Next project: a two-axis parallel pick robot for firms that build case-packing lines. It hangs over the belts, lifts a row of cases and sets it down across the line. They buy the bare mechanism and add their own motors, gripper and cabinet. I expect about 20 a year.

It has to carry 80 kg, gripper included, over a working width of 1400 mm, with at least 300 mm of lift everywhere in it. Fully loaded it should speed up at 4 m/s² and return to a spot within 1 mm. The gripper must stay level, with the load's centre up to 250 mm below its mounting faces and 40 mm off centre. It is a long bar lying front to back, bolted on at two places 604 mm apart, each with four M8 on 52 x 32 mm and two 8 mm dowels 32 mm apart. The frame has twelve M12 bolts, at ±130/±396, ±168/±252 and ±132/±100 mm (across/front to back), and two 14 mm dowels 126 mm apart across the width. The two motors stand upright: 130-frame brake servos, 110 mm spigot, four M8 on a 145 mm circle, 24 mm shaft, 3000 rpm, 19 N m rated, 26 N m in bursts, brake slipping at 32. Front to back we have 950 mm. Keep it under 170 kg without motors. If someone jogs it fully loaded into the end of its travel at 250 mm/s, nothing may bend. The halls are dry and dusty, and nobody will grease it.

We're a small milling and turning shop. Nothing longer than about half a metre fits our mill; longer plate goes on the router, which I wouldn't trust with a bearing seat. One fitter puts it together with hand tools and gauges, so no scraping or skimming to fit.

# The design

**What the load asks**

The 80 kg weigh 785 N. With its centre 40 mm off, the load tilts the gripper with 31 N m. At 4 m/s² its 320 N, acting 250 mm below the faces, add 80 N m. Something must hold over 110 N m without a third motor. I size the levelling for a centre 300 mm down and 50 mm aside.

**Holding a long bar at both ends**

One arm set in the middle would hold the bar through pivots 86 mm wide. Play there would show about sevenfold over the 604 mm between the bar's faces. I therefore put one arm set in the plane of each face, and drive both from common shaft lines.

The shoulders are 212 mm apart, and so are the carrier's pivots. The linkage then moves as if both cranks turned on one axis. Lowering both arms lowers the tool; raising one and lowering the other swings it sideways.

The upper arm is 520 mm along its tube, with the elbow 26 mm below it; the lower arm is 1060 mm. A lower corner of the field lies √(700² + 1180²) = 1372 mm from the common axis, and the stretched arms reach 1581. Arms of 400 and 950 mm would stop at 1350. The field needs -29.1° to +73.9° at a shoulder.

**Keeping the gripper level**

Two parallelograms in series do it: rods beside the left upper arm, a bell crank on the left elbow, and rods beside the left lower arm. The lower rods stay at least 103 mm from the arm's line throughout the field.

Each stage has a rod on both sides of the arm. With both brakes shut at a corner, I estimate 2.3 kN in each lower rod. In the upper rods' 16 x 10 mm carbon tube, at 125 GPa, they would buckle at π² x 125,000 x 2726 / 1060² = 3.0 kN. Against 2.3 that is too thin where a buckled rod tips the load. The lower rods are therefore 20 x 14 mm, with larger eyes, and bear 3.0 x 5968 / 2726 = 6.6 kN. A single one would have only 1.4 times its 4.6 kN, and would pull the bell crank askew.

The lower rods' tubes pass the caps on forks and carriers 4 mm away. Their upper ends come closest to the bell cranks' tips with the left arms on their upper pads and the right arms on their lower ones, and still pass 3 mm below.

**Torque, and where the gearboxes fit**

With the upper tubes level, each shoulder holds 392 N x 0.52 m + 221 N x 0.026 m = 210 N m of payload. At an upper corner one side pulls with 880 N on a 0.51 m lever, or 450 N m; with the arms' own weight I estimate 525. Speeding up at 5 m/s² takes about 880, also an estimate.

Outside each arm plane there are (950 - 604) / 2 = 173 mm. Half a hub and a gearbox 152 mm over its flanges need 190, so the gearboxes go between the arm sets, with an output flange on each side. An upright motor then needs a right-angle drive.

A worm passing half its torque from rest would give 26 x 40 x 0.5 = 520 N m, too little even to raise the load at a corner. I specify planetary, spiral bevel and helical stages: 4 x 2.5 x 4 = 40 to 1. At 87 % from rest they give 905 N m, and at 92 % running 957. The rating is 600 N m, with 1200 peak. Motor speed gives 450°/s.

**Shafts and arms**

Hollow C45 shafts, 64 mm across, are bolted to each flange by twelve M8. At 22.5 kN a screw and 0.11 friction they hold 12 x 22.5 x 0.042 x 0.11 = 1.25 kN m. A slipping brake asks about 735 N m of each. Each hub is keyed and clamped. The outer bearings float in the end plates, so the gearbox alone locates the shaft endways.

The eight arm tubes weigh 3.5 kg in carbon; in steel they would be 17.5 kg, all swinging. At the hub an upper tube sees 480 x 448/520 = 414 N m at running torque, which is 34 MPa in its 76 x 70 mm section. Aluminium ends are bonded in over 1.5 diameters.

**Pivots that nobody greases**

Elbows and carrier pivots run on sealed ball bearings with both rings pressed, because the load sweeps round one ring and reverses on the other. The left elbows carry half of a 5.8 kN arm force plus 3.8 kN from a cheek of the bell crank: 6.7 kN, with both cheeks loaded alike, on a double-row bearing with a static rating of 9.6. The rods have dry PTFE bushes on hardened sleeves.

**A head meant to go together without fitting**

The top plate is 28 mm thick. It weighs about 17 kg in aluminium and 50 in steel, and those 33 kg alone would break the mass limit. End plates, a central spine and corner blocks stiffen it.

End plates, spine and gearboxes each have one dowel in a round hole and the other in a slot pointing at the first, so no piece is located twice. A picked shim fills the gap at each end of the spine. Saddles of fixed height set the gearboxes level with the outer bearings. A tie plate below takes their reaction, and its thin webs give in height.

**Ends of travel**

Rubber pads meet the upper tubes at 31° up and 77° down. The bell crank's bar would touch the left tube at about 85°. At 250 mm/s the load brings only 2.5 J; a drive that pushes on at its running limit matters more, with 480 N m / 0.0865 m = 5.5 kN on each pad.

**Making twenty a year**

Moulds and castings don't pay at this number, so shaped parts are milled or turned from stock. Top plate and spine are too long for the mill and go on the router; all bearing seats are in pieces that fit the mill. The top plate's round dowel holes are finished on the drill press. Shims and the rating plate are laser-cut, the 25 mm thick pads water-jet cut. Gearboxes, couplings, bearings, bushes and carbon tube are bought.

**Assembly, cables, service**

Arms and rods are bonded in length jigs. The head is built upside down: spine, gearboxes, shafts with upper arms, end plates, corner blocks, stops and tie plate. Front and rear elbows are set alike on a gauge before the rear flanges are tightened. Lower arms, carriers, cranks and rods follow.

Both motors stand still, so their cables go straight up. With both shoulders pinned, the coupling lifts out with the motor, once its lower clamp is loosened through a key hole in the adapter. The pins' play of 1 mm at 60 mm still lets the coupling turn by 38°, so the motors are also fitted with the arms resting on the pins. When the brakes are released with both pins in, the arms settle there again and the clamp's screw faces its hole. Changing an upper arm means drawing an end plate and gauging the arms again.

**Check against the brief**

- 1400 mm: met; the field's -29.1° to +73.9° lie inside the pads' -31° and +77°. 80 kg: to be tested; the estimated 525 N m stays under the gearbox's rated 600, which the supplier must confirm.
- Lift: met, 350 mm over the full width against 300.
- 4 m/s²: to be tested; the estimate for 5 m/s² is just inside the motor's limit.
- 1 mm: to be tested. In a lower corner, three arcmin of backlash in one gearbox is 0.64 mm on a 0.73 m lever. Both together could reach 1.2 mm, unless the load keeps the gears on one flank. In one gearbox it does: at rest there, one side pulls with 947 N on a 0.467 m lever, or 442 N m. That leaves at most the other's 0.64 mm of backlash. The play of the rods' bushes, felt 250 mm below the faces, must still be added to it before release.
- Level gripper: met by geometry; play and stiffness to be tested.
- Frame, motor and gripper patterns: met, with twelve 13.5 mm holes and two for 14 mm dowels; a 110 mm spigot and M8 on 145 mm; M8 on 52 x 32 mm and 8 mm dowels, 604 mm apart.
- Front to back: met, 824 mm of 950.
- Mass: 145 kg by estimate, to be weighed.
- Jog into the stops: to be tested.
- No greasing: met at the pivots and rods; the gearbox must be supplied with oil for life.
- Dust: the ball bearings are sealed. The rods' bushes run open; their wear is to be tested, and they need seals if it shows.
- Mill length: met; the longest piece with a bearing seat is an end plate, 364 mm against half a metre.
- No fitting: not shown yet. The routed top plate's holes align gearboxes and outer bearings, so their position errors must be summed first.

Some weak spots stay open. The pads can't stop the full load from full speed; the drives' safe limits must, and the buyer has yet to confirm that his drives have them. The gears don't lock, so without motors the arms sink to their lower pads. That could crush someone, so both shoulders are pinned before anyone loosens a motor or works below. With the upper tubes level and the drives off, a hardened 12 mm pin goes through an end plate into the hub behind it, one for each shoulder. With the arms' own weight a shoulder holds 260 N m there, which puts 260 / 0.060 = 4.3 kN on the pin. Across the 8 mm between plate and hub that bends it with 35 N m, or about 200 MPa, which it bears easily: even unhardened C45 yields only at about 340. If the arms stop anywhere else, the carriers must be propped first. The two pins have handles and come loose in the box, so the model shows only their holes; they must be out before the drives start, and the buyer is to be asked for an interlock.

By estimate the rod bolts work at 52 MPa, where plain ones bear 54 for good, and the gear flanks reach their endurance limit at 900 N m; the supplier must work out their life at the motor's 957. A broken rod bolt can tip the load, so these are ordered with threads rolled after hardening. Tightened to half their yield load, or less in the cheeks' tips, they bear at least 54 x (2 - 0.5) = 81 MPa. The gearbox suits pick cycles, where by estimate it loses 0.1 kW and can shed 0.2, not continuous running at full speed and torque.

design.py (build123d, millimetres) builds the pieces and their assembly, and ends with product, the parts list, where each made piece names the folder of its shop programs. Its other words: bodies: what moves as one, the first standing still; joins: how the copies of a body hold; joints: a tree, each at 0 in the pose drawn; stops: copies that meet at the end of a range; loops: pins that close a linkage; couples: gears, screws, belts and cables; order: each copy with the way it comes from, and how far; show: about six seconds of the product at work; stands: false if it is held, hung or bolted down; mounted: what a wall, door or bench holds; carries: the load of its use; yearly: how many are made in a year; spec: the ratings, loads, sizes and flows of such a product; tools: tool points with their payload. Part 1 of 3:

FILE: design.py
"""Twin-arm parallel pick robot: two axes, 1400 mm working width, 80 kg. Sold without motors."""
import math

from build123d import *


# ---------------------------------------------------------------- linkage
SHOULDER_X = 106  # the carrier's pivots have the same spacing
ARM_Y = 302  # plane of each arm set
UPPER_ARM = 520  # shoulder to elbow, along the tube
ELBOW_DROP = 26  # elbow below the tube's axis
LOWER_ARM = 1060
CARRIER_DROP = ELBOW_DROP + math.sqrt(LOWER_ARM**2 - UPPER_ARM**2)
UPPER_LEVER = (-45, 106)  # pin of the upper rods, from the left shoulder and from the left elbow
LOWER_LEVER = (189, 36)  # pin of the lower rods, from the left elbow and from the left carrier pivot
FIELD_X, FIELD_TOP, FIELD_BOTTOM = 700, 830, 1180  # working field of the carrier pivots, to each side and below the shoulder axes
ARM_UP, ARM_DOWN = 31, 77  # to the stop pads, which are the only stops; the field takes 29.1 on its top edge and 73.9 in its lower corners

# ---------------------------------------------------------------- threads and fits
PITCH = {3: 0.5, 4: 0.7, 5: 0.8, 6: 1, 8: 1.25, 10: 1.5, 12: 1.75, 16: 2}
TAP_DRILL = {3: 2.5, 4: 3.3, 5: 4.2, 6: 5, 8: 6.8, 10: 8.5, 12: 10.2, 16: 14}
CLEARANCE = {3: 3.4, 4: 4.5, 5: 5.5, 8: 9, 12: 13.5}
COUNTERBORE = {5: 10, 8: 14, 12: 20}
COUNTERSINK = {3: 6.72, 4: 8.96, 5: 11.2}  # ISO 10642 heads
RUN_OUT = 3  # pitches drilled below a blind thread
LEAD_IN = 0.5
PILOT_PLAY = 0.05  # off the diameter of each pilot
JOURNAL_GRIP = 0.01  # on the diameter of each ground bearing journal, k5
SEAT_GRIP = 0.02  # off the diameter of each bearing seat of the linkage, N7
BOND = 1.5  # bonded length in tube diameters
SPIGOT_LAND, LAND_PLAY, GLUE_LINE = 4, 0.1, 0.2  # a land at each end centres the tube, and the recess between them carries the glue in
VENT_D = 3  # lets the air out of a tube while its ends are pushed home
DOWEL_D, DOWEL_L, DOWEL_DEPTH = 8, 32, 14
DOWEL_GRIP, DOWEL_FLAT = 0.01, 0.1  # m6 in H7
PULL_THREAD, PULL_DEPTH = 5, 8  # in the outer end of every dowel, ISO 8735
SLOT_W, SLOT_FLOAT, SLOT_DEPTH = 8.03, 0.4, 12  # a dowel's slot in the top plate's underside locates across it, and leaves this much each way along it
SLOT_RELIEF_D = 9  # the hole above a slot

# ---------------------------------------------------------------- top plate
HEAD_W, HEAD_L, TOP_T = 364, 744, 28
TOP_Z = 145  # ceiling face above the shoulder axes
UNDER_Z = TOP_Z - TOP_T
LEDGE_W, LEDGE_L, LEDGE_R = 294, 40, 14
INNER_R = 8.5  # inside corners of the outline
WAIST_X, WAIST_L = 108, 138  # cut-outs for the motor adapters
WINDOW_AT, WINDOW_W, WINDOW_L, WINDOW_R = (57, 166), 86, 88, 10.5
ROD_NOTCH_X, ROD_NOTCH_Y, ROD_NOTCH_L = 156, 217, 38  # the inner upper rods swing up into these
BORE_DEPTH = 13  # counterbores of the M12 screws
FRAME_THREAD = 16  # a second pattern for the frame
HEAD_TAP = 27  # thread depth of the head's M12 screws


def mirrored(*points):
    """The points and their images in both axes."""
    return sorted({(sx * x, sy * y) for x, y in points for sx in (1, -1) for sy in (1, -1)})


def circle_of(diameter, count, start=90):
    return [(diameter / 2 * math.cos(a), diameter / 2 * math.sin(a)) for a in (math.radians(start + 360 * k / count) for k in range(count))]


END_T = 24
END_Y = HEAD_L / 2 - END_T  # inner face of the end plates
END_SCREW_X, END_DOWEL_X = (56, 167), 111
SPINE_SCREW_Y, SPINE_DOWEL_Y = (61, 182, 303), 339
BLOCK_SCREWS, BLOCK_DOWEL = [(113, 320), (149, 277)], (149, 320)
GEARBOX_SCREW = (55, 52)
GEARBOX_DOWEL, GEARBOX_DOWEL_L, GEARBOX_DOWEL_IN = (88, 58), 50, 10  # stand in the gearbox and enter the plate from below
BLOCK_FRAME_HOLE = (168, 252)
FRAME_HOLES = mirrored((130, 396), BLOCK_FRAME_HOLE, (132, 100))  # for M12 bolts
FRAME_DOWELS, FRAME_DOWEL_D = mirrored((63, 0)), 14
FRAME_THREADS = mirrored((0, 395), (106, 395), (106, 252), (64, 100), (168, 100))
END_SCREWS = mirrored(*[(x, END_Y + END_T / 2) for x in END_SCREW_X])
SPINE_SCREWS = mirrored(*[(0, y) for y in SPINE_SCREW_Y])
TOP_SCREWS = END_SCREWS + SPINE_SCREWS + mirrored(*BLOCK_SCREWS, GEARBOX_SCREW)
END_DOWELS, SPINE_DOWELS = mirrored((END_DOWEL_X, END_Y + END_T / 2)), mirrored((0, SPINE_DOWEL_Y))
# No piece is located twice. End plates, spine and gearboxes each have one dowel in a round hole, and the other in a slot that points at
# the first. A corner block lies against its end plate, and its dowel's slot points at that. Slots are (place, angle from x)
ROUND_DOWELS = [p for p in END_DOWELS if p[0] < 0] + SPINE_DOWELS[:1]
SLOT_DOWELS = [(p, 0) for p in END_DOWELS if p[0] > 0] + [(p, 90) for p in SPINE_DOWELS[1:] + mirrored(BLOCK_DOWEL)]
GEARBOX_ROUNDS, GEARBOX_SLOTS = [p for p in mirrored(GEARBOX_DOWEL) if p[1] < 0], [(p, 90) for p in mirrored(GEARBOX_DOWEL) if p[1] > 0]

# ---------------------------------------------------------------- end plates, spine, blocks
BOTTOM_Z = -75  # of end plates and spine
END_R, END_CHAMFER = 70, 2
SPINE_END_Z = (90, 22, -51)
BLOCK_END_SCREW = (127, 90)
FACE_SCREWS = [(0, z) for z in SPINE_END_Z] + [(s * BLOCK_END_SCREW[0], BLOCK_END_SCREW[1]) for s in (1, -1)]
ANCHOR = (SHOULDER_X - UPPER_LEVER[0], UPPER_LEVER[1])  # drilled on both sides, used on the left
SPOT_D, SPOT_DEPTH = 20, 2  # seat of a rod sleeve's foot, H7
NOSE_SPOT_DEPTH = 4  # the same seat in a corner block's nose
GAUGE_Z = 64  # a row of holes for fixtures
GAUGE_HOLES, GAUGE_D = mirrored((SHOULDER_X, GAUGE_Z)), 8
SPARE_HOLES, SPARE_D = [(s * x, GAUGE_Z) for x in (156, 173) for s in (1, -1)], 7
LOCK_AT, LOCK_D = 60, 12.5  # from the shoulder axis, along a level arm: for service a loose 12 mm pin goes through the end plate into the hub
LOCK_HOLES = [(s * (SHOULDER_X + LOCK_AT), 0) for s in (1, -1)]
LABEL_W, LABEL_H, LABEL_T, LABEL_Z = 54, 42, 0.5, -16
SPINE_T = 24
SPINE_SLOT = SPINE_T + 0.2  # in the stop brackets
SPINE_GROOVE, SPINE_LET_IN = SPINE_T + 0.6, 3  # grooves in the end plates hold the shims, and back the screws against the lower stops' side thrust
SHIM_T = 0.5  # at each end of the spine; kept from 0.3 to 0.7 in steps of 0.05, and picked by feeler gauge
SPINE_END, SPINE_END_TAP = END_Y + SPINE_LET_IN - SHIM_T, HEAD_TAP + SPINE_LET_IN
SPINE_WINDOWS = [(y, 12) for y in (-210, -90, 90, 210)]
SPINE_WINDOW_W, SPINE_WINDOW_H, SPINE_WINDOW_R = 90, 104, 20
BLOCK_X, BLOCK_SCALLOP_R = (100, 164), 14
BLOCK_Z = 66  # its underside, which slopes up from here along the raised arm
BLOCK_OPEN_SCREW = BLOCK_SCREWS[1]  # drilled right through, where the slope leaves no floor
PAD_AT, PAD_L, PAD_HOLLOW_R = 74, 25, 39  # the stop pads cradle the upper tube from here outward, where the hub's spigot backs it
LOWER_PAD, UPPER_PAD = dict(w=48, t=24), dict(w=36, t=16)
BRACKET_W, BRACKET_Z, BRACKET_LEAD_IN = LOWER_PAD["w"], (-112, -30), 1
SADDLE_X, SADDLE_L = (32, 104), 136
TIE_W, TIE_L, TIE_T, TIE_R, TIE_SPINE_Y = 140, 134, 15, 12, 30
TIE_WEB_T, TIE_WEB_L = 3, 28
TIE_SPINE_SCREWS = mirrored((0, TIE_SPINE_Y))
TIE_SCREWS = mirrored(GEARBOX_SCREW) + TIE_SPINE_SCREWS

# ---------------------------------------------------------------- gearbox, from its output axis
INPUT_X = 69
BOX_X, BOX_W, BOX_TOP, BOX_BOTTOM, BOX_R = (-77, 128), 146, 88, -83, 8
BOX_FLANGE_T = 10
BOX_HOLES, BOX_TAP = [(x, z) for x in (116, -65) for z in (70, -68)], 23
RIB_COUNT, RIB_PITCH, RIB_GROOVE, RIB_L = 7, 14, 8, 132
RIB_FACE_HOLES, BOX_HOLE_D, BOX_HOLE_DEPTH = mirrored((54, 58)), 10, 12
FLANGE_D, FLANGE_Y, FLANGE_T = 100, 76, 15
FLANGE_PCD, FLANGE_SCREWS, FLANGE_PILOT_D, FLANGE_PILOT_L = 84, 12, 60, 4
FLANGE_DOWEL, FLANGE_DOWEL_L = (FLANGE_PCD / 2, 0), 20  # in line on both flanges and with the shafts' keys, and set with retaining compound
FLANGE_SET_D = 8.5  # the dowel's hole in a shaft, with room to set front and rear arm alike before the flange's screws are tightened
OUTPUT_BORE = 40
SEAL_D, SEAL_W, SEAL_LIP = 112, 12, 0.7  # the lip is drawn as moulded, into the flange
# Three stages of case-hardened, ground steel gears
PLANET_TEETH, PLANET_MODULE, PLANET_W, PLANET_Z = (21, 63), 1, 18, 61  # sun and ring, round three planets
BEVEL_TEETH, BEVEL_MODULE, BEVEL_W, BEVEL_BACK = (16, 40), 2.1, 14, 3  # spiral bevel pair
FINAL_TEETH, FINAL_W, FINAL_Y = (15, 60), 22, 21  # double helical, module 2: one half on each side of the bevel pair
COUNTER_Z, COUNTER_D, PLANET_RING_D, PLANET_PLATE_D, PLANET_PLATE_T = -32, 28, 72, 56, 8
PLANET_RATIO, BEVEL_RATIO, FINAL_RATIO = 1 + PLANET_TEETH[1] / PLANET_TEETH[0], BEVEL_TEETH[1] / BEVEL_TEETH[0], FINAL_TEETH[1] / FINAL_TEETH[0]
RATIO = PLANET_RATIO * BEVEL_RATIO * FINAL_RATIO
SUN_R, ANNULUS_R = (PLANET_MODULE * teeth / 2 for teeth in PLANET_TEETH)
BEVEL_PINION_R, BEVEL_WHEEL_R = (BEVEL_MODULE * teeth / 2 for teeth in BEVEL_TEETH)
FINAL_PINION_R, FINAL_WHEEL_R = (math.hypot(INPUT_X, COUNTER_Z) * teeth / sum(FINAL_TEETH) for teeth in FINAL_TEETH)
BEVEL_TOE = 1 - BEVEL_W / math.hypot(BEVEL_PINION_R, BEVEL_WHEEL_R)  # the teeth's inner end, as a share of the cone's length
MESH_GAP, OIL_GAP = 0.1, 3
OUTPUT_BEARING, COUNTER_BEARING, BOX_BEARING_Y = (60, 85, 17), (25, 47, 15), 44  # taper rollers 32912 and 32005
PINION_BEARING, PINION_BEARING_Z = (20, 42, 15), (14, 35)  # taper rollers 32004
INPUT_BEARING, INPUT_BEARING_Z = (25, 52, 15), 82  # 6205
MOTOR_SHAFT_D, INPUT_TOP = 24, 138
COUPLING_D, COUPLING_Z, COUPLING_L, COUPLING_HUB = 66, 106, 88, 30
COUPLING_SCREW_R = 22

# ---------------------------------------------------------------- motor adapter: 130 servo flange, spigot 110, 4 x M8 on 145
ADAPTER_W, ADAPTER_H, ADAPTER_CORNER = 124, 115, 7
ADAPTER_Z = BOX_TOP + BOX_FLANGE_T
MOTOR_SPIGOT_D, MOTOR_SPIGOT_L, MOTOR_PCD, MOTOR_TAP = 110, 8, 145, 18
ADAPTER_BORE, ADAPTER_PILOT_L = 72, 4
ADAPTER_SCREWS, ADAPTER_SEAT = circle_of(92, 4, 0), 85  # seat of their heads above the underside
# The key hole faces outboard, below the ceiling face, and reaches the coupling's lower clamp screw. The upper hub is clamped
# on the motor at the bench, and the coupling goes in and out with the motor, through the bore.
ADAPTER_KEY_D, ADAPTER_KEY_Z = 12, COUPLING_Z + COUPLING_HUB / 2 - ADAPTER_Z

# ---------------------------------------------------------------- shaft line
SHAFT_D, SHAFT_BORE, SHAFT_BORE_L, SHAFT_FLANGE_T = 64, 50, 160, 10
SHAFT_COLLAR_D, SHAFT_COLLAR_L, SHAFT_TAPER_L = 68, 8, 6
HUB_BORE, HUB_W, HUB_R, HUB_BLANK_D = 65, 76, 55, 120  # slides over the bearing journal with room to spare
HUB_COLLAR, HUB_CONE, HUB_SEAT_D = 4, 32, HUB_BORE - 0.02
HUB_NECK, HUB_NECK_R = 39, 11  # flats above and below the tube's axis
CLAMP_X, CLAMP_Y, CLAMP_SEAT, CLAMP_TAP, SLIT = -42, 16, 13, 19.5, 3
KEY_W, KEY_H, KEY_L, KEY_IN_SHAFT, KEY_IN_HUB = 18, 11, 70, 7, 4.4  # DIN 6885 A
LEFT_BEARING, RIGHT_BEARING = (60, 85, 13), (50, 80, 16)  # 6912 and 6010
RIGHT_SHOULDER_D = 58  # meets the inner ring only
END_FLOAT = 0.5  # each way, on the right: the gearbox alone locates a shaft line, and all outer rings slide in H7 seats
SHAFT_SEAT_Z = ARM_Y - HUB_W / 2 - FLANGE_Y  # along the shaft, from the gearbox flange
LEFT_BEARING_Z = END_Y - FLANGE_Y
RIGHT_BEARING_Z = HEAD_L / 2 - END_FLOAT - RIGHT_BEARING[2] - FLANGE_Y
RIGHT_SEAT_DEPTH = RIGHT_BEARING[2] + 2 * END_FLOAT
SHAFT_SHORT = 0.5  # a shaft ends inside its bearing, so that the disc clamps the ring
RING_D, RING_BORE, RING_T, RING_PCD, RING_SCREWS, RING_TAP = 104, 72, 7, 91, 8, 11
LEFT_DISC = dict(d=76, t=8, boss=66, pcd=50, start=285)  # lies below the face: the upper rod sweeps over it
RIGHT_DISC = dict(d=58, t=8, boss=56, pcd=35, start=100)
DISC_SCREWS, DISC_TAP, DISC_PILOT_D, DISC_PILOT_L, DISC_BOSS_L = 5, 11, 20, 3, 1

# ---------------------------------------------------------------- arms
UPPER_TUBE_D, UPPER_TUBE_BORE = 76, 70
LOWER_TUBE_D, LOWER_TUBE_BORE = 50, 46
ROD_D, ROD_BORE = 16, 10
LOWER_ROD_D, LOWER_ROD_BORE = 20, 14  # twice as long as the upper rods, which would buckle here at 3.0 kN
UPPER_SPIGOT_BORE, LOWER_SPIGOT_BORE = 62, 40
HUB_SPIGOT_FLOOR = 50  # the bore of a hub's spigot tapers to this, so that the wall is thickest at the shoulder, where the arm bends it most
HUB_REACH, FORK_REACH, EYE_REACH, ROD_EYE_REACH = 72, 44, 66, 28  # axis to the tube's end
BOSS_R = 34  # round each pivot of forks and carriers
PIVOT_W = 86  # over the walls of forks and carriers
FORK_R, FORK_TOP, FORK_LAND, FORK_FLARE, FORK_CROWN_L = 39, 41, 2, 60, 6
FORK_HEEL = 10  # the flare ends here, in the flat backs of the walls
FORK_FLAT_Z = 9  # the flat sides end here, and lean in to the round back
FORK_SLOT, FORK_SLOT_Z, FORK_FLOOR = 46, 12, 4
FORK_HOLE, FORK_HOLE_D, FORK_HOLE_DEPTH = (16, 3), 5, 8  # for the bonding jig
EYE_R, EYE_W, EYE_COLLAR, EYE_BLANK_D = 26, 42, 7, 60
EYE_NOTCH, EYE_NOTCH_R, EYE_LAND = (41, 2), 4.5, 1  # the notch lets an elbow fold to 31 degrees, and its flank leaves this land of the collar
EYE_SLIT, EYE_SCREW, EYE_SCREWS = 2, 5, [(-17.5, s * 11) for s in (1, -1)]  # the eye clamps its pin
EYE_SCREW_SEAT = 7  # of their heads, below the slit
EYE_VENT_ANGLE, EYE_DUCT_D, EYE_DUCT_L = 30, 10, 6  # the vent opens in the collar, turned toward the notch
PIVOT_BEARING, ELBOW_BEARING, CRANK_BEARING = (20, 42, 12), (20, 42, 16), (15, 32, 13)  # 6004 in the carriers, 3004 in the forks, 3002 in the cheeks
# The load sweeps round the outer rings and reverses on the inner ones, so both are pressed, and the bearings have C3 clearance.
PIVOT_SEAT, CRANK_SEAT = PIVOT_BEARING[1] - SEAT_GRIP, CRANK_BEARING[1] - SEAT_GRIP
PIN_D, CRANK_JOURNAL = PIVOT_BEARING[0] + JOURNAL_GRIP, CRANK_BEARING[0] + JOURNAL_GRIP
EYE_BORE = PIN_D + 0.02  # the pin slides in by hand, until the slit is drawn shut
CAP_PILOT_L = 1
PIVOT_CAP = dict(d=64, t=4, bore=36, pilot=PIVOT_SEAT, pcd=52, screw=4, tap=9.5)
CRANK_CAP = dict(d=48, t=3, bore=27, pilot=CRANK_SEAT, pcd=40, screw=3, tap=8)
CAP_SCREWS = 5
CAP_PILOT_Y = PIVOT_W / 2 - CAP_PILOT_L
PIN_BORE, SPACER_D = 15, 26  # collar and spacer
PIN_RELIEF_D = 19.8  # of the crank pin, beyond the elbow's bearings
CAP_GAP = 0.3  # under each rear cap, for what the lengths in the row stray

# ---------------------------------------------------------------- levelling linkage
CHEEK_Y, CHEEK_T, CHEEK_TIP_T = 48, 22, 7
CHEEK_TAPER = (26, 166)  # the outer face falls between these, toward the tip
CHEEK_HUB_R, CHEEK_TOP_R, CHEEK_TIP_R = 25, 12, 10
CHEEK_WAISTS, CHEEK_WAIST_R = [(-19, 44), (50, -1), (-12, 101)], 50
CHEEK_WINDOWS, CHEEK_WINDOW_R = [[(-27, 93), (0, 22), (63, 65)], [(29, 10), (76, 61), (126, 46), (126, 26)]], 7
CRANK_BEARING_Y = CHEEK_Y + CHEEK_T - CAP_PILOT_L - CRANK_BEARING[2]
BAR_AT, BAR_BLEND_R = (-65, 99), 12  # behind the rods' pin, where the left upper tube clears it as far as 85 degrees
BAR_D, BAR_END_D, BAR_END_L, BAR_TAPER_L = 17, 22, 3, 10
BAR_PILOT_D, BAR_PILOT_L, BAR_SCREW, BAR_TAP, BAR_SCREW_SUNK = 14, 4, 8, 18, 9
PIN_WASHER_D, PIN_WASHER_T, PIN_TAP = 19, 3, 16
ROD_EYE_R, ROD_EYE_W, ROD_EYE_COLLAR, ROD_EYE_BLANK_D = 10, 10, 4, 23
ROD_EYE_NOTCH, ROD_EYE_NOTCH_R = (16, 2), 4
LOWER_EYE_R, LOWER_EYE_BLANK_D = 12, 27  # of the lower rods' eyes
BUSH_D, BUSH_BORE = 14, 12
SLEEVE_RUN, SLEEVE_BORE, RUN_PLAY = 10.2, 8.2, 0.03  # f7, for a wrapped bush to ISO 3547
UNDERCUT_R, UNDERCUT_DEPTH = 0.5, 0.3  # at a sleeve's shoulder, for the quench and the grinding wheel
UNDERCUT_D = BUSH_BORE - RUN_PLAY - 2 * UNDERCUT_DEPTH
FOOT_GRIP = 0.02  # on the diameter of a sleeve's foot, r6
FOOT_D, TIP_FOOT_D = SPOT_D + FOOT_GRIP, 16  # on a cheek's thin tip the sleeve stands flat, without a seat
LONG_COLLAR = 15
ANCHOR_Y = HEAD_L / 2 - SPOT_DEPTH - ARM_Y  # from the arm plane
UPPER_ROD_Y = ANCHOR_Y + LONG_COLLAR + SLEEVE_RUN / 2
LOWER_ROD_Y = PIVOT_W / 2 - SPOT_DEPTH + LONG_COLLAR + SLEEVE_RUN / 2
SHORT_COLLAR = LOWER_ROD_Y - SLEEVE_RUN / 2 - CHEEK_Y - CHEEK_TIP_T
NOSE_COLLAR = SHORT_COLLAR + NOSE_SPOT_DEPTH
WASHER_T, ANCHOR_TAP = 1.6, 15

# ---------------------------------------------------------------- carrier
CARRIER_LUG = (LOWER_LEVER[0] - SHOULDER_X, LOWER_LEVER[1])
CARRIER_LUG_R, CARRIER_DIP, CARRIER_DIP_R = 13, (-58, 18), 40
CARRIER_GAP, CARRIER_FLOOR_X, CARRIER_FLOOR_T, CARRIER_FLOOR_R = 58, (-76, 46), 20, 6.5
CARRIER_WINDOW, CARRIER_WINDOW_R = [(-48, -11), (68, -11), (68, 22), (-48, 2)], 5.5
TOOL_THREADS, TOOL_DOWELS = mirrored((26, 16)), mirrored((0, 16))  # M8 and 8 H7

AXIS_Z = CARRIER_DROP + BOSS_R  # height of the shoulder axes
UPPER_TUBE_L = UPPER_ARM - HUB_REACH - FORK_REACH
LOWER_TUBE_L = LOWER_ARM - 2 * EYE_REACH
UPPER_ROD_L = math.hypot(UPPER_ARM, ELBOW_DROP) - 2 * ROD_EYE_REACH
LOWER_ROD_L = LOWER_ARM - 2 * ROD_EYE_REACH
BLOCK_Y = ARM_Y - UPPER_ROD_Y + SLEEVE_RUN / 2 + SHORT_COLLAR

UP = (Align.CENTER, Align.CENTER, Align.MIN)
DOWN = (Align.CENTER, Align.CENTER, Align.MAX)


# ================================================================ features
def face_at(origin, normal, x_dir=(1, 0, 0)):
    return Plane(origin, x_dir=x_dir, z_dir=normal)


def drilled(face, points, d, depth):
    with Locations(*[face.location * Pos(*p) for p in points]):
        Cylinder(d / 2, depth, align=DOWN, mode=Mode.SUBTRACT)


def drill_depth(size, depth):
    return depth + RUN_OUT * PITCH[size]


def tapped(face, points, size, depth):
    drilled(face, points, size, depth)
    drilled(face, points, TAP_DRILL[size], drill_depth(size, depth))


def counterbored(face, points, size, depth, through):
    drilled(face, points, CLEARANCE[size], through)
    drilled(face, points, COUNTERBORE[size], depth)


def countersunk(face, points, size, through):
    drilled(face, points, CLEARANCE[size], through)
    with Locations(*[face.location * Pos(*p) for p in points]):
        Cone(size / 2, COUNTERSINK[size] / 2, (COUNTERSINK[size] - size) / 2, align=DOWN, mode=Mode.SUBTRACT)


def mouth(face, points, d, size=LEAD_IN):
    """Lead-in chamfer of a bore."""
    with Locations(*[face.location * Pos(*p) for p in points]):
        Cone(d / 2, d / 2 + size, size, align=DOWN, mode=Mode.SUBTRACT)


def section(profile, axis="Z"):
    """The half section of a turned shape, from (radius, length) points."""
    with BuildSketch(Plane.XZ) as sketch:
        with BuildLine():
            Polyline([(r, z) if axis == "Z" else (z, r) for r, z in profile], close=True)
        make_face()
    return sketch.sketch


def turned(profile):
    with BuildPart() as piece:
        revolve(section(profile), Axis.Z)
    return piece.part


def ring_profile(bore, outside, width, edge=0.0, z=0.0):
    a, b = bore / 2, outside / 2
    if not edge:
        return [(a, z), (b, z), (b, z + width), (a, z + width)]
    return [(a + edge, z), (b - edge, z), (b, z + edge), (b, z + width - edge), (b - edge, z + width), (a + edge, z + width), (a, z + width - edge), (a, z + edge)]


def glue_recess(start, tube_d, tube_bore, way=1):
    """From the land at a spigot's shoulder to that at its tip."""
    land, floor = (tube_bore - LAND_PLAY) / 2, tube_bore / 2 - GLUE_LINE
    first, last = start + way * SPIGOT_LAND, start + way * (BOND * tube_d - SPIGOT_LAND)
    return [(land, first), (floor, first + way), (floor, last - way), (land, last)]


def spigot_profile(start, tube_d, tube_bore, bore, way=1, floor=None):
    """A bonding spigot, from the shoulder that the tube butts on to the axis. floor: the diameter that its bore tapers to."""
    r, tip = (tube_bore - LAND_PLAY) / 2, start + way * BOND * tube_d
    points = [(tube_d / 2, start), (r, start), *glue_recess(start, tube_d, tube_bore, way), (r, tip - way), (r - 1, tip)]
    if not bore:
        return points + [(0, tip)]
    return points + [(bore / 2, tip), ((floor or bore) / 2, start), (0, start)]


def shifted(point, lever):
    return point[0] + lever[0], point[1] + lever[1]


def tangent(point, centre, radius, hand):
    """Where a line from the point touches the circle; hand 1 keeps the circle on the line's left."""
    dx, dy = point[0] - centre[0], point[1] - centre[1]
    a = math.atan2(dy, dx) + hand * math.acos(radius / math.hypot(dx, dy))
    return centre[0] + radius * math.cos(a), centre[1] + radius * math.sin(a)


def run_on(start, through, x):
    """Where the line from the start through the second point comes to that x."""
    return x, start[1] + (through[1] - start[1]) * (x - start[0]) / (through[0] - start[0])


def belt(first, first_r, second, second_r):
    """The ends of the line that touches two circles and keeps both on its left."""
    dx, dy = second[0] - first[0], second[1] - first[1]
    a = math.atan2(dy, dx) - math.acos((first_r - second_r) / math.hypot(dx, dy))
    return [(c[0] + r * math.cos(a), c[1] + r * math.sin(a)) for c, r in ((first, first_r), (second, second_r))]


def near(sketch, *points):
    return [sketch.vertices().sort_by_distance((*p, 0))[0] for p in points]


def rounded_polygon(corners, radius):
    with BuildSketch() as sketch:
        Polygon(*corners, align=None)
        fillet(sketch.vertices(), radius)
    return sketch.sketch


def pivot_seats(x, z):
    """Bearing bore through both walls of a fork or carrier, with the threads of its two caps."""
    drilled(face_at((x, -PIVOT_W / 2, z), (0, -1, 0)), [(0, 0)], PIVOT_SEAT, PIVOT_W)
    for side in (-1, 1):
        wall = face_at((x, side * PIVOT_W / 2, z), (0, side, 0), (-side, 0, 0))
        mouth(wall, [(0, 0)], PIVOT_SEAT)
        tapped(wall, circle_of(PIVOT_CAP["pcd"], CAP_SCREWS), PIVOT_CAP["screw"], PIVOT_CAP["tap"])


# ================================================================ head
def top_outline():
    with BuildSketch() as outline:
        Rectangle(HEAD_W, HEAD_L)
        RectangleRounded(LEDGE_W, HEAD_L + 2 * LEDGE_L, LEDGE_R)
        fillet(near(outline, *mirrored((LEDGE_W / 2, HEAD_L / 2))), INNER_R)
        with Locations(*mirrored((HEAD_W / 2, 0))):
            RectangleRounded(HEAD_W - 2 * WAIST_X, WAIST_L, INNER_R, mode=Mode.SUBTRACT)
        with Locations(*mirrored((0, ROD_NOTCH_Y))), Locations((-HEAD_W / 2, 0)):
            RectangleRounded(HEAD_W - 2 * ROD_NOTCH_X, ROD_NOTCH_L, INNER_R, mode=Mode.SUBTRACT)
        with Locations(*mirrored(WINDOW_AT)):
            RectangleRounded(WINDOW_W, WINDOW_L, WINDOW_R, mode=Mode.SUBTRACT)
    return outline.sketch


def dowel_slots(slots):
    with BuildSketch() as sketch:
        for place, angle in slots:
            with Locations(place):
                SlotCenterToCenter(2 * SLOT_FLOAT, SLOT_W, rotation=angle)
    return sketch.sketch


def make_top_plate():
    top = Plane.XY.offset(TOP_T)
    with BuildPart() as plate:
        extrude(top_outline(), TOP_T)
        counterbored(top, TOP_SCREWS, 12, BORE_DEPTH, TOP_T)
        drilled(top, ROUND_DOWELS, DOWEL_D, TOP_T)
        drilled(Plane.XY.offset(SLOT_DEPTH), GEARBOX_ROUNDS, DOWEL_D, SLOT_DEPTH)
        extrude(dowel_slots(SLOT_DOWELS + GEARBOX_SLOTS), SLOT_DEPTH, mode=Mode.SUBTRACT)
        drilled(top, [place for place, _ in SLOT_DOWELS], SLOT_RELIEF_D, TOP_T - SLOT_DEPTH)
        drilled(top, FRAME_HOLES, CLEARANCE[12], TOP_T)
        drilled(top, FRAME_DOWELS, FRAME_DOWEL_D, TOP_T)
        drilled(top, FRAME_THREADS, FRAME_THREAD, TOP_T)
    return plate.part


def end_outline():
    with BuildSketch() as outline:
        with Locations((0, BOTTOM_Z)):
            Rectangle(HEAD_W, UNDER_Z - BOTTOM_Z, align=(Align.CENTER, Align.MIN))
        fillet(outline.vertices().group_by(Axis.Y)[0], END_R)
    return outline.sketch


def ring_screws(hand):
    return [(hand * SHOULDER_X + x, y) for x, y in circle_of(RING_PCD, RING_SCREWS)]


END_EDGE_SCREWS, END_EDGE_DOWELS = mirrored(*[(x, 0) for x in END_SCREW_X]), mirrored((END_DOWEL_X, 0))
END_ANCHORS = [(s * ANCHOR[0], ANCHOR[1]) for s in (1, -1)]


def make_front_plate():
    """Its outer face looks along +z; the origin lies between the shoulder axes."""
    outer, edge = Plane.XY.offset(END_T), face_at((0, UNDER_Z, END_T / 2), (0, 1, 0))
    left, right = [(-SHOULDER_X, 0)], [(SHOULDER_X, 0)]
    with BuildPart() as plate:
        extrude(end_outline(), END_T)
        chamfer(plate.faces().sort_by(Axis.Z)[-1].edges().sort_by(Axis.Y)[:-1], END_CHAMFER)
        Box(SPINE_GROOVE, HEAD_W, SPINE_LET_IN, align=UP, mode=Mode.SUBTRACT)
        drilled(outer, left, LEFT_BEARING[1], END_T)
        mouth(outer, left, LEFT_BEARING[1])
        drilled(outer, right, RIGHT_BEARING[1], RIGHT_SEAT_DEPTH)
        drilled(outer, right, RING_BORE, END_T)
        mouth(outer, right, RIGHT_BEARING[1])
        tapped(outer, ring_screws(1), 4, RING_TAP)
        counterbored(outer, FACE_SCREWS, 12, BORE_DEPTH, END_T)
        drilled(outer, END_ANCHORS, SPOT_D, SPOT_DEPTH)
        drilled(outer, END_ANCHORS, 8, END_T)  # M8
        drilled(outer, GAUGE_HOLES, GAUGE_D, END_T)
        drilled(outer, SPARE_HOLES, SPARE_D, END_T)
        drilled(outer, LOCK_HOLES, LOCK_D, END_T)
        tapped(edge, END_EDGE_SCREWS, 12, HEAD_TAP)
        drilled(edge, END_EDGE_DOWELS, DOWEL_D, DOWEL_DEPTH)
    return plate.part


def make_rear_plate():
    return mirror(make_front_plate(), Plane.YZ)


def spine_outline():
    with BuildSketch() as outline:
        with Locations((0, BOTTOM_Z)):
            Rectangle(2 * SPINE_END, UNDER_Z - BOTTOM_Z, align=(Align.CENTER, Align.MIN))
        with Locations(*SPINE_WINDOWS):
            RectangleRounded(SPINE_WINDOW_W, SPINE_WINDOW_H, SPINE_WINDOW_R, mode=Mode.SUBTRACT)
    return outline.sketch


SPINE_BOTTOM_SCREWS = mirrored((TIE_SPINE_Y, 0), (ARM_Y, 0))  # for the tie plate and the stop brackets


def make_spine():
    """Lies along x, with its middle plane at z = 0."""
    top, bottom = face_at((0, UNDER_Z, 0), (0, 1, 0)), face_at((0, BOTTOM_Z, 0), (0, -1, 0))
    with BuildPart() as spine:
        extrude(spine_outline(), SPINE_T / 2, both=True)
        tapped(top, [(y, 0) for _, y in SPINE_SCREWS], 12, HEAD_TAP)
        drilled(top, mirrored((SPINE_DOWEL_Y, 0)), DOWEL_D, DOWEL_DEPTH)
        tapped(bottom, SPINE_BOTTOM_SCREWS, 12, HEAD_TAP)
        for end in (1, -1):
            tapped(face_at((end * SPINE_END, 0, 0), (end, 0, 0), (0, 1, 0)), [(z, 0) for z in SPINE_END_Z], 12, SPINE_END_TAP)
    return spine.part


SHIM_HOLES = [(0, z) for z in SPINE_END_Z]


def make_spine_shim():
    with BuildPart() as shim:
        with Locations((0, BOTTOM_Z, 0)):
            Box(SPINE_T, UNDER_Z - BOTTOM_Z, SHIM_T, align=(Align.CENTER, Align.MIN, Align.MIN))
        drilled(Plane.XY.offset(SHIM_T), SHIM_HOLES, CLEARANCE[12], SHIM_T)
    return shim.part


def block_outline():
    """The scallop leaves room for a frame bolt's washer and for the socket on its head."""
    with BuildSketch() as outline:
        with Locations((BLOCK_X[0], BLOCK_Y)):
            Rectangle(BLOCK_X[1] - BLOCK_X[0], END_Y - BLOCK_Y, align=Align.MIN)
        with Locations(BLOCK_FRAME_HOLE):
            Circle(BLOCK_SCALLOP_R, mode=Mode.SUBTRACT)
    return outline.sketch


def pad_seat(angle, side, pad):
    """The face that carries the stop pad above (side 1) or below (-1) the right arm, when this stands at that angle; z points at the arm."""
    return Pos(SHOULDER_X, 0, 0) * Rot(0, angle, 0) * Pos(PAD_AT, 0, side * (UPPER_TUBE_D / 2 + pad["t"])) * Rot(90 + 90 * side, 0, 0)


UPPER_SEAT, LOWER_SEAT = pad_seat(-ARM_UP, 1, UPPER_PAD), pad_seat(ARM_DOWN, -1, LOWER_PAD)


def make_corner_block():
    """Stiffens the corner, carries the upper stop pad, and anchors the inner rod. Rear right and front left."""
    top, nose = Plane.XY.offset(UNDER_Z), face_at((ANCHOR[0], BLOCK_Y, ANCHOR[1]), (0, -1, 0))
    with BuildPart() as block:
        extrude(Plane.XY.offset(BLOCK_Z) * block_outline(), UNDER_Z - BLOCK_Z, dir=(0, 0, 1))
        split(bisect_by=Plane(UPPER_SEAT), keep=Keep.BOTTOM)
        tapped(top, BLOCK_SCREWS, 12, HEAD_TAP)
        drilled(top, [BLOCK_OPEN_SCREW], TAP_DRILL[12], UNDER_Z - BLOCK_Z)
        drilled(top, [BLOCK_DOWEL], DOWEL_D, DOWEL_DEPTH)
        tapped(face_at((BLOCK_END_SCREW[0], END_Y, BLOCK_END_SCREW[1]), (0, 1, 0)), [(0, 0)], 12, HEAD_TAP)
        drilled(nose, [(0, 0)], SPOT_D, NOSE_SPOT_DEPTH)
        tapped(nose.offset(-NOSE_SPOT_DEPTH), [(0, 0)], 8, ANCHOR_TAP)
    return block.part


def make_mirrored_block():
    return mirror(make_corner_block(), Plane.YZ)


def bracket_outline():
    """Its flanks are the seats of the left and the right pad."""
    seat = LOWER_SEAT.position
    flank = [(seat.X + (seat.Z - z) / math.tan(math.radians(ARM_DOWN)), z) for z in BRACKET_Z]
    with BuildSketch() as outline:
        Polygon(*flank, *[(-x, z) for x, z in reversed(flank)], align=None)
    return outline.sketch


def make_stop_bracket():
    """Straddles the spine, which takes a blow through the walls of the slot; the screw only holds it up."""
    with BuildPart() as bracket:
        extrude(Plane.XZ * bracket_outline(), BRACKET_W / 2, both=True)
        with Locations((0, 0, BOTTOM_Z)):
            Box(SPINE_SLOT, BRACKET_W, BRACKET_Z[1] - BOTTOM_Z, align=UP, mode=Mode.SUBTRACT)
        chamfer(bracket.edges().filter_by(Axis.Y).group_by(Axis.Z)[-1].sort_by(Axis.X)[1:3], BRACKET_LEAD_IN)
        counterbored(face_at((0, 0, BRACKET_Z[0]), (0, 0, -1)), [(0, 0)], 12, BORE_DEPTH, BOTTOM_Z - BRACKET_Z[0])
    return bracket.part


def pad_outline(pad):
    """Seen along the tube, which lies in its hollow."""
    with BuildSketch() as outline:
        with Locations((0, -pad["t"] / 2)):
            Rectangle(pad["w"], pad["t"] + PAD_HOLLOW_R, align=(Align.CENTER, Align.MIN))
        with Locations((0, pad["t"] / 2 + PAD_HOLLOW_R)):
            Circle(PAD_HOLLOW_R, mode=Mode.SUBTRACT)
    return outline.sketch


def tube_pad(pad):
    """Hard rubber, 90 Shore A."""
    with BuildPart() as piece:
        extrude(pad_outline(pad), PAD_L)
    return piece.part


def make_stop_pad():
    return tube_pad(LOWER_PAD)


def make_upper_pad():
    return tube_pad(UPPER_PAD)


SADDLE_H = UNDER_Z - BOX_TOP
SADDLE_HOLES, SADDLE_DOWELS = ([(x, s * y) for s in (1, -1)] for x, y in (GEARBOX_SCREW, GEARBOX_DOWEL))


def saddle_outline():
    with BuildSketch() as outline:
        with Locations((SADDLE_X[0], 0)):
            RectangleRounded(SADDLE_X[1] - SADDLE_X[0], SADDLE_L, BOX_R, align=(Align.MIN, Align.CENTER))
    return outline.sketch


def make_saddle():
    """Its height puts a gearbox level with the end plates' bearing seats; the gearbox's dowels pass through it with room."""
    top = Plane.XY.offset(SADDLE_H)
    with BuildPart() as saddle:
        extrude(saddle_outline(), SADDLE_H)
        drilled(top, SADDLE_HOLES, CLEARANCE[12], SADDLE_H)
        drilled(top, SADDLE_DOWELS, CLEARANCE[DOWEL_D], SADDLE_H)
    return saddle.part


TIE_RIB = BOTTOM_Z - BOX_BOTTOM


def tie_outline():
    with BuildSketch() as outline:
        RectangleRounded(TIE_W, TIE_L, TIE_R)
    return outline.sketch


def tie_channels():
    with BuildSketch() as channels:
        with Locations(*mirrored(((SPINE_T + TIE_WEB_L) / 2, 0))):
            Rectangle(TIE_WEB_L, 2 * TIE_L)
    return channels.sketch


def make_tie_plate():
    """Ties both gearboxes to the spine from below, against their reaction torque. Its thin webs give in height, so it pulls neither off its line."""
    with BuildPart() as plate:
        extrude(tie_outline(), -TIE_T)
        Box(SPINE_T, TIE_L, TIE_RIB, align=UP)
        extrude(Plane.XY.offset(-TIE_WEB_T) * tie_channels(), -TIE_T, mode=Mode.SUBTRACT)
        drilled(Plane.XY.offset(TIE_RIB), TIE_SCREWS, CLEARANCE[12], TIE_RIB + TIE_T)
        drilled(face_at((0, 0, -TIE_T), (0, 0, -1)), TIE_SPINE_SCREWS, COUNTERBORE[12], TIE_RIB)
    return plate.part


def make_rating_plate():
    with BuildPart() as plate:
        Box(LABEL_W, LABEL_H, LABEL_T, align=UP)
    return plate.part


def adapter_outline():
    with BuildSketch() as outline:
        Rectangle(ADAPTER_W, ADAPTER_W)
        chamfer(outline.vertices(), ADAPTER_CORNER)
    return outline.sketch


MOTOR_SCREWS = circle_of(MOTOR_PCD, 4, 45)


def make_motor_adapter():
    top = Plane.XY.offset(ADAPTER_H)
    with BuildPart() as adapter:
        extrude(adapter_outline(), ADAPTER_H)
        drilled(top, [(0, 0)], ADAPTER_BORE, ADAPTER_H)
        drilled(top, [(0, 0)], MOTOR_SPIGOT_D, MOTOR_SPIGOT_L)
        mouth(top, [(0, 0)], MOTOR_SPIGOT_D)
        mouth(face_at((0, 0, 0), (0, 0, -1)), [(0, 0)], ADAPTER_BORE)
        counterbored(top, ADAPTER_SCREWS, 8, ADAPTER_H - ADAPTER_SEAT, ADAPTER_H)
        tapped(top, MOTOR_SCREWS, 8, MOTOR_TAP)
        drilled(face_at((ADAPTER_W / 2, COUPLING_SCREW_R, ADAPTER_KEY_Z), (1, 0, 0), (0, 1, 0)), [(0, 0)], ADAPTER_KEY_D, ADAPTER_W / 2)
    return adapter.part


# ================================================================ gearbox and coupling, bought
BOX_MOUNTS, BOX_DOWELS = ([(x - SHOULDER_X, y) for x, y in holes] for holes in (SADDLE_HOLES, SADDLE_DOWELS))
BOX_INPUT_SCREWS, BOX_INPUT_TAP = [(INPUT_X + x, y) for x, y in ADAPTER_SCREWS], 18
FLANGE_HOLES = circle_of(FLANGE_PCD, FLANGE_SCREWS, 180 / FLANGE_SCREWS)


def input_room():
    """From the bevel pinion up: the seats of its bearings, the planetary stage, and the seat of the input's bearing."""
    (low, high), seat, lip = PINION_BEARING_Z, PINION_BEARING[1] / 2, PINION_BEARING[1] / 2 - OIL_GAP
    plate, ring, upper, neck = PLANET_PLATE_D / 2 + OIL_GAP, PLANET_RING_D / 2, INPUT_BEARING[1] / 2, INPUT_BEARING[0] / 2 + MESH_GAP
    steps = [(seat, 0, low + PINION_BEARING[2]), (lip, low + PINION_BEARING[2], high), (seat, high, high + PINION_BEARING[2]), (plate, high + PINION_BEARING[2], PLANET_Z),
             (ring, PLANET_Z, PLANET_Z + PLANET_W), (plate, PLANET_Z + PLANET_W, INPUT_BEARING_Z), (upper, INPUT_BEARING_Z, INPUT_BEARING_Z + INPUT_BEARING[2]),
             (neck, INPUT_BEARING_Z + INPUT_BEARING[2], ADAPTER_Z + ADAPTER_PILOT_L)]
    return [(0, 0), *[(r, z) for r, start, end in steps for z in (start, end)], (0, ADAPTER_Z + ADAPTER_PILOT_L)]


def make_gearbox_housing():
    """Its bearing covers are drawn as one with it"""
    top, ribbed = Plane.XY.offset(ADAPTER_Z), Plane.YZ.offset(BOX_X[1])
    with BuildPart() as housing:
        with BuildSketch(Plane.XZ):
            with Locations((BOX_X[0], BOX_BOTTOM)):
                RectangleRounded(BOX_X[1] - BOX_X[0], BOX_TOP - BOX_BOTTOM, BOX_R, align=Align.MIN)
        extrude(amount=BOX_W / 2, both=True)
        chamfer(housing.edges().filter_by(Axis.Y, reverse=True), 2)
        extrude(Pos(INPUT_X, 0, BOX_TOP) * adapter_outline(), BOX_FLANGE_T)
        with Locations((INPUT_X, 0, ADAPTER_Z)):
            Cylinder((ADAPTER_BORE - PILOT_PLAY) / 2, ADAPTER_PILOT_L, align=UP)
        with BuildSketch(ribbed):  # cooling ribs
            with GridLocations(0, RIB_PITCH, 1, RIB_COUNT):
                SlotOverall(RIB_L, RIB_GROOVE)
        extrude(amount=-RIB_GROOVE, mode=Mode.SUBTRACT)
        drilled(ribbed, RIB_FACE_HOLES, BOX_HOLE_D, BOX_HOLE_DEPTH)
        Cylinder(OUTPUT_BEARING[1] / 2, BOX_W, rotation=(90, 0, 0), mode=Mode.SUBTRACT)
        for side in (1, -1):
            wall = face_at((0, side * BOX_W / 2, 0), (0, side, 0), (-side, 0, 0))
            drilled(wall, [(0, 0)], SEAL_D, SEAL_W)
            drilled(wall, [(-side * x, z) for x, z in BOX_HOLES], BOX_HOLE_D, BOX_HOLE_DEPTH)
            drilled(wall.offset(BOX_BEARING_Y - BOX_W / 2), [(0, 0)], 2 * (FINAL_WHEEL_R + OIL_GAP), BOX_BEARING_Y - FINAL_Y + 1)
        with Locations((INPUT_X, 0, COUNTER_Z)):
            Cylinder(BEVEL_WHEEL_R + OIL_GAP, 2 * FINAL_Y + 1, rotation=(90, 0, 0), mode=Mode.SUBTRACT)
            Cylinder(COUNTER_BEARING[1] / 2, 2 * (BOX_BEARING_Y + COUNTER_BEARING[2]), rotation=(90, 0, 0), mode=Mode.SUBTRACT)
        with Locations((INPUT_X, 0, 0)):
            add(turned(input_room()), mode=Mode.SUBTRACT)
        drilled(top, BOX_INPUT_SCREWS, 8, BOX_INPUT_TAP)
        drilled(Plane.XY.offset(BOX_TOP), BOX_MOUNTS, 12, BOX_TAP)
        drilled(Plane.XY.offset(BOX_TOP), BOX_DOWELS, DOWEL_D, GEARBOX_DOWEL_IN)
        drilled(face_at((0, 0, BOX_BOTTOM), (0, 0, -1)), BOX_MOUNTS, 12, BOX_TAP)
    return housing.part


def make_gearbox_output():
    """Hollow shaft along z, with both wheels of the last stage and a flange at each end."""
    hub, wheel, rim = OUTPUT_BEARING[0] / 2, FINAL_WHEEL_R - MESH_GAP, FINAL_Y + FINAL_W
    half = [(hub, FINAL_Y), (wheel, FINAL_Y), (wheel, rim), (hub + OIL_GAP, rim), (hub + OIL_GAP, BOX_BEARING_Y), (hub, BOX_BEARING_Y), (hub, FLANGE_Y - FLANGE_T),
            (FLANGE_D / 2, FLANGE_Y - FLANGE_T), (FLANGE_D / 2, FLANGE_Y), (FLANGE_PILOT_D / 2, FLANGE_Y), (FLANGE_PILOT_D / 2, FLANGE_Y - FLANGE_PILOT_L - 1),
            (OUTPUT_BORE / 2, FLANGE_Y - FLANGE_PILOT_L - 1)]
    with BuildPart() as output:
        revolve(section(half + [(r, -z) for r, z in reversed(half)]), Axis.Z)
        for side in (1, -1):
            flange = face_at((0, 0, side * FLANGE_Y), (0, 0, side))
            drilled(flange, FLANGE_HOLES, 8, FLANGE_T - 2)
            drilled(flange, [FLANGE_DOWEL], DOWEL_D, FLANGE_DOWEL_L - SHAFT_FLANGE_T)
    return output.part

def make_gearbox_countershaft():
    """Along z: both pinions of the last stage, and the bevel wheel between them."""
    journal, pinion, middle, end = COUNTER_BEARING[0] / 2, FINAL_PINION_R - MESH_GAP, COUNTER_D / 2, BOX_BEARING_Y + COUNTER_BEARING[2] - SHAFT_SHORT
    toe, heel, back = BEVEL_TOE * BEVEL_PINION_R + MESH_GAP, BEVEL_PINION_R + MESH_GAP, BEVEL_PINION_R + BEVEL_BACK
    half = [(middle, FINAL_Y), (pinion, FINAL_Y), (pinion, BOX_BEARING_Y), (journal, BOX_BEARING_Y), (journal, end), (0, end)]
    wheel = [(middle, toe), (BEVEL_TOE * BEVEL_WHEEL_R, toe), (BEVEL_WHEEL_R, heel), (BEVEL_WHEEL_R, back), (middle, back)]
    return turned(wheel + half + [(r, -z) for r, z in reversed(half)])


def make_gearbox_pinion():
    """The bevel pinion, whose shaft carries the planets; these are drawn fast on it"""
    journal, plate, under, heel = PINION_BEARING[0] / 2, PLANET_PLATE_D / 2, PLANET_Z - PLANET_PLATE_T, BEVEL_PINION_R - MESH_GAP
    toe_z, heel_z = COUNTER_Z + BEVEL_TOE * BEVEL_WHEEL_R, COUNTER_Z + BEVEL_WHEEL_R
    with BuildPart() as pinion:
        revolve(section([(0, toe_z), (BEVEL_TOE * BEVEL_PINION_R - MESH_GAP, toe_z), (heel, heel_z), (journal + OIL_GAP, PINION_BEARING_Z[0]), (journal, PINION_BEARING_Z[0]),
                         (journal, under), (plate, under), (plate, PLANET_Z), (0, PLANET_Z)]), Axis.Z)
        with Locations((0, 0, PLANET_Z)), PolarLocations((SUN_R + ANNULUS_R) / 2, 3):
            Cylinder((ANNULUS_R - SUN_R) / 2 - MESH_GAP, PLANET_W, align=UP)
    return pinion.part


def make_gearbox_input():
    """The sun, on the shaft that the coupling clamps."""
    sun, journal, end, foot = SUN_R - MESH_GAP, INPUT_BEARING[0] / 2, MOTOR_SHAFT_D / 2, PLANET_Z + SHAFT_SHORT
    return turned([(0, foot), (sun, foot), (sun, INPUT_BEARING_Z - 2), (journal + 2, INPUT_BEARING_Z - 2), (journal + 2, INPUT_BEARING_Z), (journal, INPUT_BEARING_Z),
                   (journal, COUPLING_Z), (end, COUPLING_Z), (end, INPUT_TOP - 1), (end - 1, INPUT_TOP), (0, INPUT_TOP)])


def make_gearbox_seal():
    r, w = FLANGE_D / 2, SEAL_W
    return turned([(r + 0.5, 0), (SEAL_D / 2, 0), (SEAL_D / 2, w), (r, w), (r, w / 2), (r - SEAL_LIP, w / 3), (r - SEAL_LIP, w / 4)])


def make_coupling():
    """Two slit clamp hubs with a steel bellows between them."""
    r, folds = COUPLING_D / 2, 7
    step = (COUPLING_L - 2 * COUPLING_HUB) / (2 * folds)
    bellows = [(r - 1 - 5 * ((k + 1) % 2), COUPLING_HUB + k * step) for k in range(2 * folds + 1)]
    top = COUPLING_L - COUPLING_HUB
    with BuildPart() as coupling:
        revolve(section([(MOTOR_SHAFT_D / 2, 0), (r, 0), (r, COUPLING_HUB), *bellows, (r, top), (r, COUPLING_L), (MOTOR_SHAFT_D / 2, COUPLING_L), (MOTOR_SHAFT_D / 2, top),
                         (r - 7, top), (r - 7, COUPLING_HUB), (MOTOR_SHAFT_D / 2, COUPLING_HUB)]), Axis.Z)
        with Locations(Location((0, r / 2, 0)), Location((-r / 2, 0, COUPLING_L), (0, 0, 90))):
            Box(2, r, 2 * (COUPLING_HUB - 4), mode=Mode.SUBTRACT)
        drilled(face_at((r, COUPLING_SCREW_R, COUPLING_HUB / 2), (1, 0, 0), (0, 1, 0)), [(0, 0)], COUNTERBORE[8], r - 12)
        drilled(face_at((-COUPLING_SCREW_R, r, COUPLING_L - COUPLING_HUB / 2), (0, 1, 0)), [(0, 0)], COUNTERBORE[8], r - 12)
    return coupling.part


# ================================================================ shaft line
def shaft_length(hand):
    return (RIGHT_BEARING_Z + RIGHT_BEARING[2] if hand > 0 else LEFT_BEARING_Z + LEFT_BEARING[2]) - SHAFT_SHORT


def hub_seat_end(hand):
    return SHAFT_SEAT_Z + HUB_W + 2 if hand > 0 else LEFT_BEARING_Z


def shaft_waist():
    """From the collar at the flange to that at the hub."""
    collar, start, end = SHAFT_COLLAR_D / 2, SHAFT_FLANGE_T + SHAFT_COLLAR_L, SHAFT_SEAT_Z - SHAFT_COLLAR_L
    return [(collar, start), (SHAFT_D / 2, start + SHAFT_TAPER_L), (SHAFT_D / 2, end - SHAFT_TAPER_L), (collar, end)]


def shaft_profile(hand):
    """From the floor of its bore, round the flange, to the recess for the disc. Each seat is smaller than the one behind it."""
    pilot, collar, seat, end, c = (FLANGE_PILOT_D - PILOT_PLAY) / 2, SHAFT_COLLAR_D / 2, HUB_SEAT_D / 2, shaft_length(hand), LEAD_IN
    size, shoulder = (RIGHT_BEARING, RIGHT_BEARING_Z) if hand > 0 else (LEFT_BEARING, LEFT_BEARING_Z)
    journal, seat_end = (size[0] + JOURNAL_GRIP) / 2, hub_seat_end(hand)
    step = [(RIGHT_SHOULDER_D / 2, seat_end), (RIGHT_SHOULDER_D / 2, shoulder)] if hand > 0 else []
    return [(0, SHAFT_BORE_L), (SHAFT_BORE / 2, SHAFT_BORE_L), (SHAFT_BORE / 2, -FLANGE_PILOT_L), (pilot - c, -FLANGE_PILOT_L), (pilot, c - FLANGE_PILOT_L), (pilot, 0),
            (FLANGE_D / 2 - c, 0), (FLANGE_D / 2, c), (FLANGE_D / 2, SHAFT_FLANGE_T - c), (FLANGE_D / 2 - c, SHAFT_FLANGE_T), (collar + 1, SHAFT_FLANGE_T),
            (collar, SHAFT_FLANGE_T + 1), *shaft_waist(), (collar, SHAFT_SEAT_Z), (seat, SHAFT_SEAT_Z), (seat, seat_end - c), (seat - c, seat_end), *step,
            (journal, shoulder), (journal, end - 1), (journal - 1, end), (DISC_PILOT_D / 2, end), (DISC_PILOT_D / 2, end - DISC_PILOT_L - 1), (0, end - DISC_PILOT_L - 1)]


def disc_screws(disc):
    return circle_of(disc["pcd"], DISC_SCREWS, disc["start"])


KEY_Z = ARM_Y - FLANGE_Y


def drive_shaft(hand):
    with BuildPart() as shaft:
        revolve(section(shaft_profile(hand)), Axis.Z)
        drilled(Plane.XY.offset(SHAFT_FLANGE_T), FLANGE_HOLES, CLEARANCE[8], SHAFT_FLANGE_T)
        drilled(Plane.XY.offset(SHAFT_FLANGE_T), [FLANGE_DOWEL], FLANGE_SET_D, SHAFT_FLANGE_T)
        tapped(Plane.XY.offset(shaft_length(hand)), disc_screws(RIGHT_DISC if hand > 0 else LEFT_DISC), 5, DISC_TAP)
        with BuildSketch(face_at((HUB_BORE / 2 - KEY_IN_SHAFT, 0, KEY_Z), (1, 0, 0), (0, 0, 1))):
            SlotOverall(KEY_L, KEY_W)
        extrude(amount=KEY_H, mode=Mode.SUBTRACT)
    return shaft.part


def make_left_shaft():
    return drive_shaft(-1)


def make_right_shaft():
    return drive_shaft(1)


def disc_profile(disc):
    pilot, r, c = (DISC_PILOT_D - PILOT_PLAY) / 2, disc["d"] / 2, LEAD_IN
    low = -DISC_PILOT_L - SHAFT_SHORT
    return [(0, low), (pilot - c, low), (pilot, low + c), (pilot, 0), (disc["boss"] / 2, 0), (disc["boss"] / 2, DISC_BOSS_L), (r, DISC_BOSS_L), (r, disc["t"] - c), (r - c, disc["t"]), (0, disc["t"])]


def end_disc(disc):
    with BuildPart() as piece:
        revolve(section(disc_profile(disc)), Axis.Z)
        countersunk(Plane.XY.offset(disc["t"]), disc_screws(disc), 5, disc["t"])
    return piece.part


def make_left_disc():
    return end_disc(LEFT_DISC)


def make_right_disc():
    return end_disc(RIGHT_DISC)


def bearing_ring_profile():
    return ring_profile(RING_BORE, RING_D, RING_T, LEAD_IN)


def make_bearing_ring():
    with BuildPart() as ring:
        revolve(section(bearing_ring_profile()), Axis.Z)
        countersunk(Plane.XY.offset(RING_T), circle_of(RING_PCD, RING_SCREWS), 4, RING_T)
    return ring.part


# ================================================================ arms: x along the tube, y along the pivot
HUB_CONE_X = HUB_REACH - HUB_COLLAR - (HUB_BLANK_D - UPPER_TUBE_D) / 2 / math.tan(math.radians(HUB_CONE))
CLAMP_SCREWS = [(CLAMP_X, s * CLAMP_Y) for s in (1, -1)]


def hub_profile():
    return [(0, -HUB_R), (HUB_BLANK_D / 2, -HUB_R), (HUB_BLANK_D / 2, HUB_CONE_X), (UPPER_TUBE_D / 2, HUB_REACH - HUB_COLLAR),
            *spigot_profile(HUB_REACH, UPPER_TUBE_D, UPPER_TUBE_BORE, UPPER_SPIGOT_BORE, floor=HUB_SPIGOT_FLOOR)]


def hub_side():
    with BuildSketch() as side:
        Circle(HUB_R)
        Rectangle(UPPER_ARM, 2 * HUB_NECK, align=(Align.MIN, Align.CENTER))
        fillet(near(side, (HUB_NECK, HUB_NECK), (HUB_NECK, -HUB_NECK)), HUB_NECK_R)
    return side.sketch


def clamp_pockets():
    """Room for the heads of the clamp screws, open to the back."""
    with BuildSketch() as pockets:
        with Locations(*[(x - HUB_R / 2, y) for x, y in CLAMP_SCREWS]):
            SlotCenterToCenter(HUB_R, COUNTERBORE[8])
    return pockets.sketch


def make_shoulder_hub():
    with BuildPart() as hub:
        revolve(section(hub_profile(), "X"), Axis.X)
        extrude(Plane.XZ * hub_side(), HUB_W / 2, both=True, mode=Mode.INTERSECT)
        Cylinder(HUB_BORE / 2, HUB_W, rotation=(90, 0, 0), mode=Mode.SUBTRACT)
        drilled(face_at((LOCK_AT, HUB_W / 2, 0), (0, 1, 0)), [(0, 0)], LOCK_D, HUB_W)
        for side in (1, -1):
            mouth(face_at((0, side * HUB_W / 2, 0), (0, side, 0)), [(0, 0)], HUB_BORE)
        Box(HUB_BORE / 2 + KEY_IN_HUB, HUB_W, KEY_W, align=(Align.MIN, Align.CENTER, Align.CENTER), mode=Mode.SUBTRACT)
        Box(HUB_R, HUB_W, SLIT, align=(Align.MAX, Align.CENTER, Align.CENTER), mode=Mode.SUBTRACT)
        extrude(Plane.XY.offset(-CLAMP_SEAT) * clamp_pockets(), HUB_R, dir=(0, 0, -1), mode=Mode.SUBTRACT)
        drilled(Plane.XY, CLAMP_SCREWS, CLEARANCE[8], HUB_R)
        tapped(face_at((0, 0, 0), (0, 0, -1)), CLAMP_SCREWS, 8, CLAMP_TAP)
    return hub.part


FORK_PIVOT = (FORK_REACH, -ELBOW_DROP)
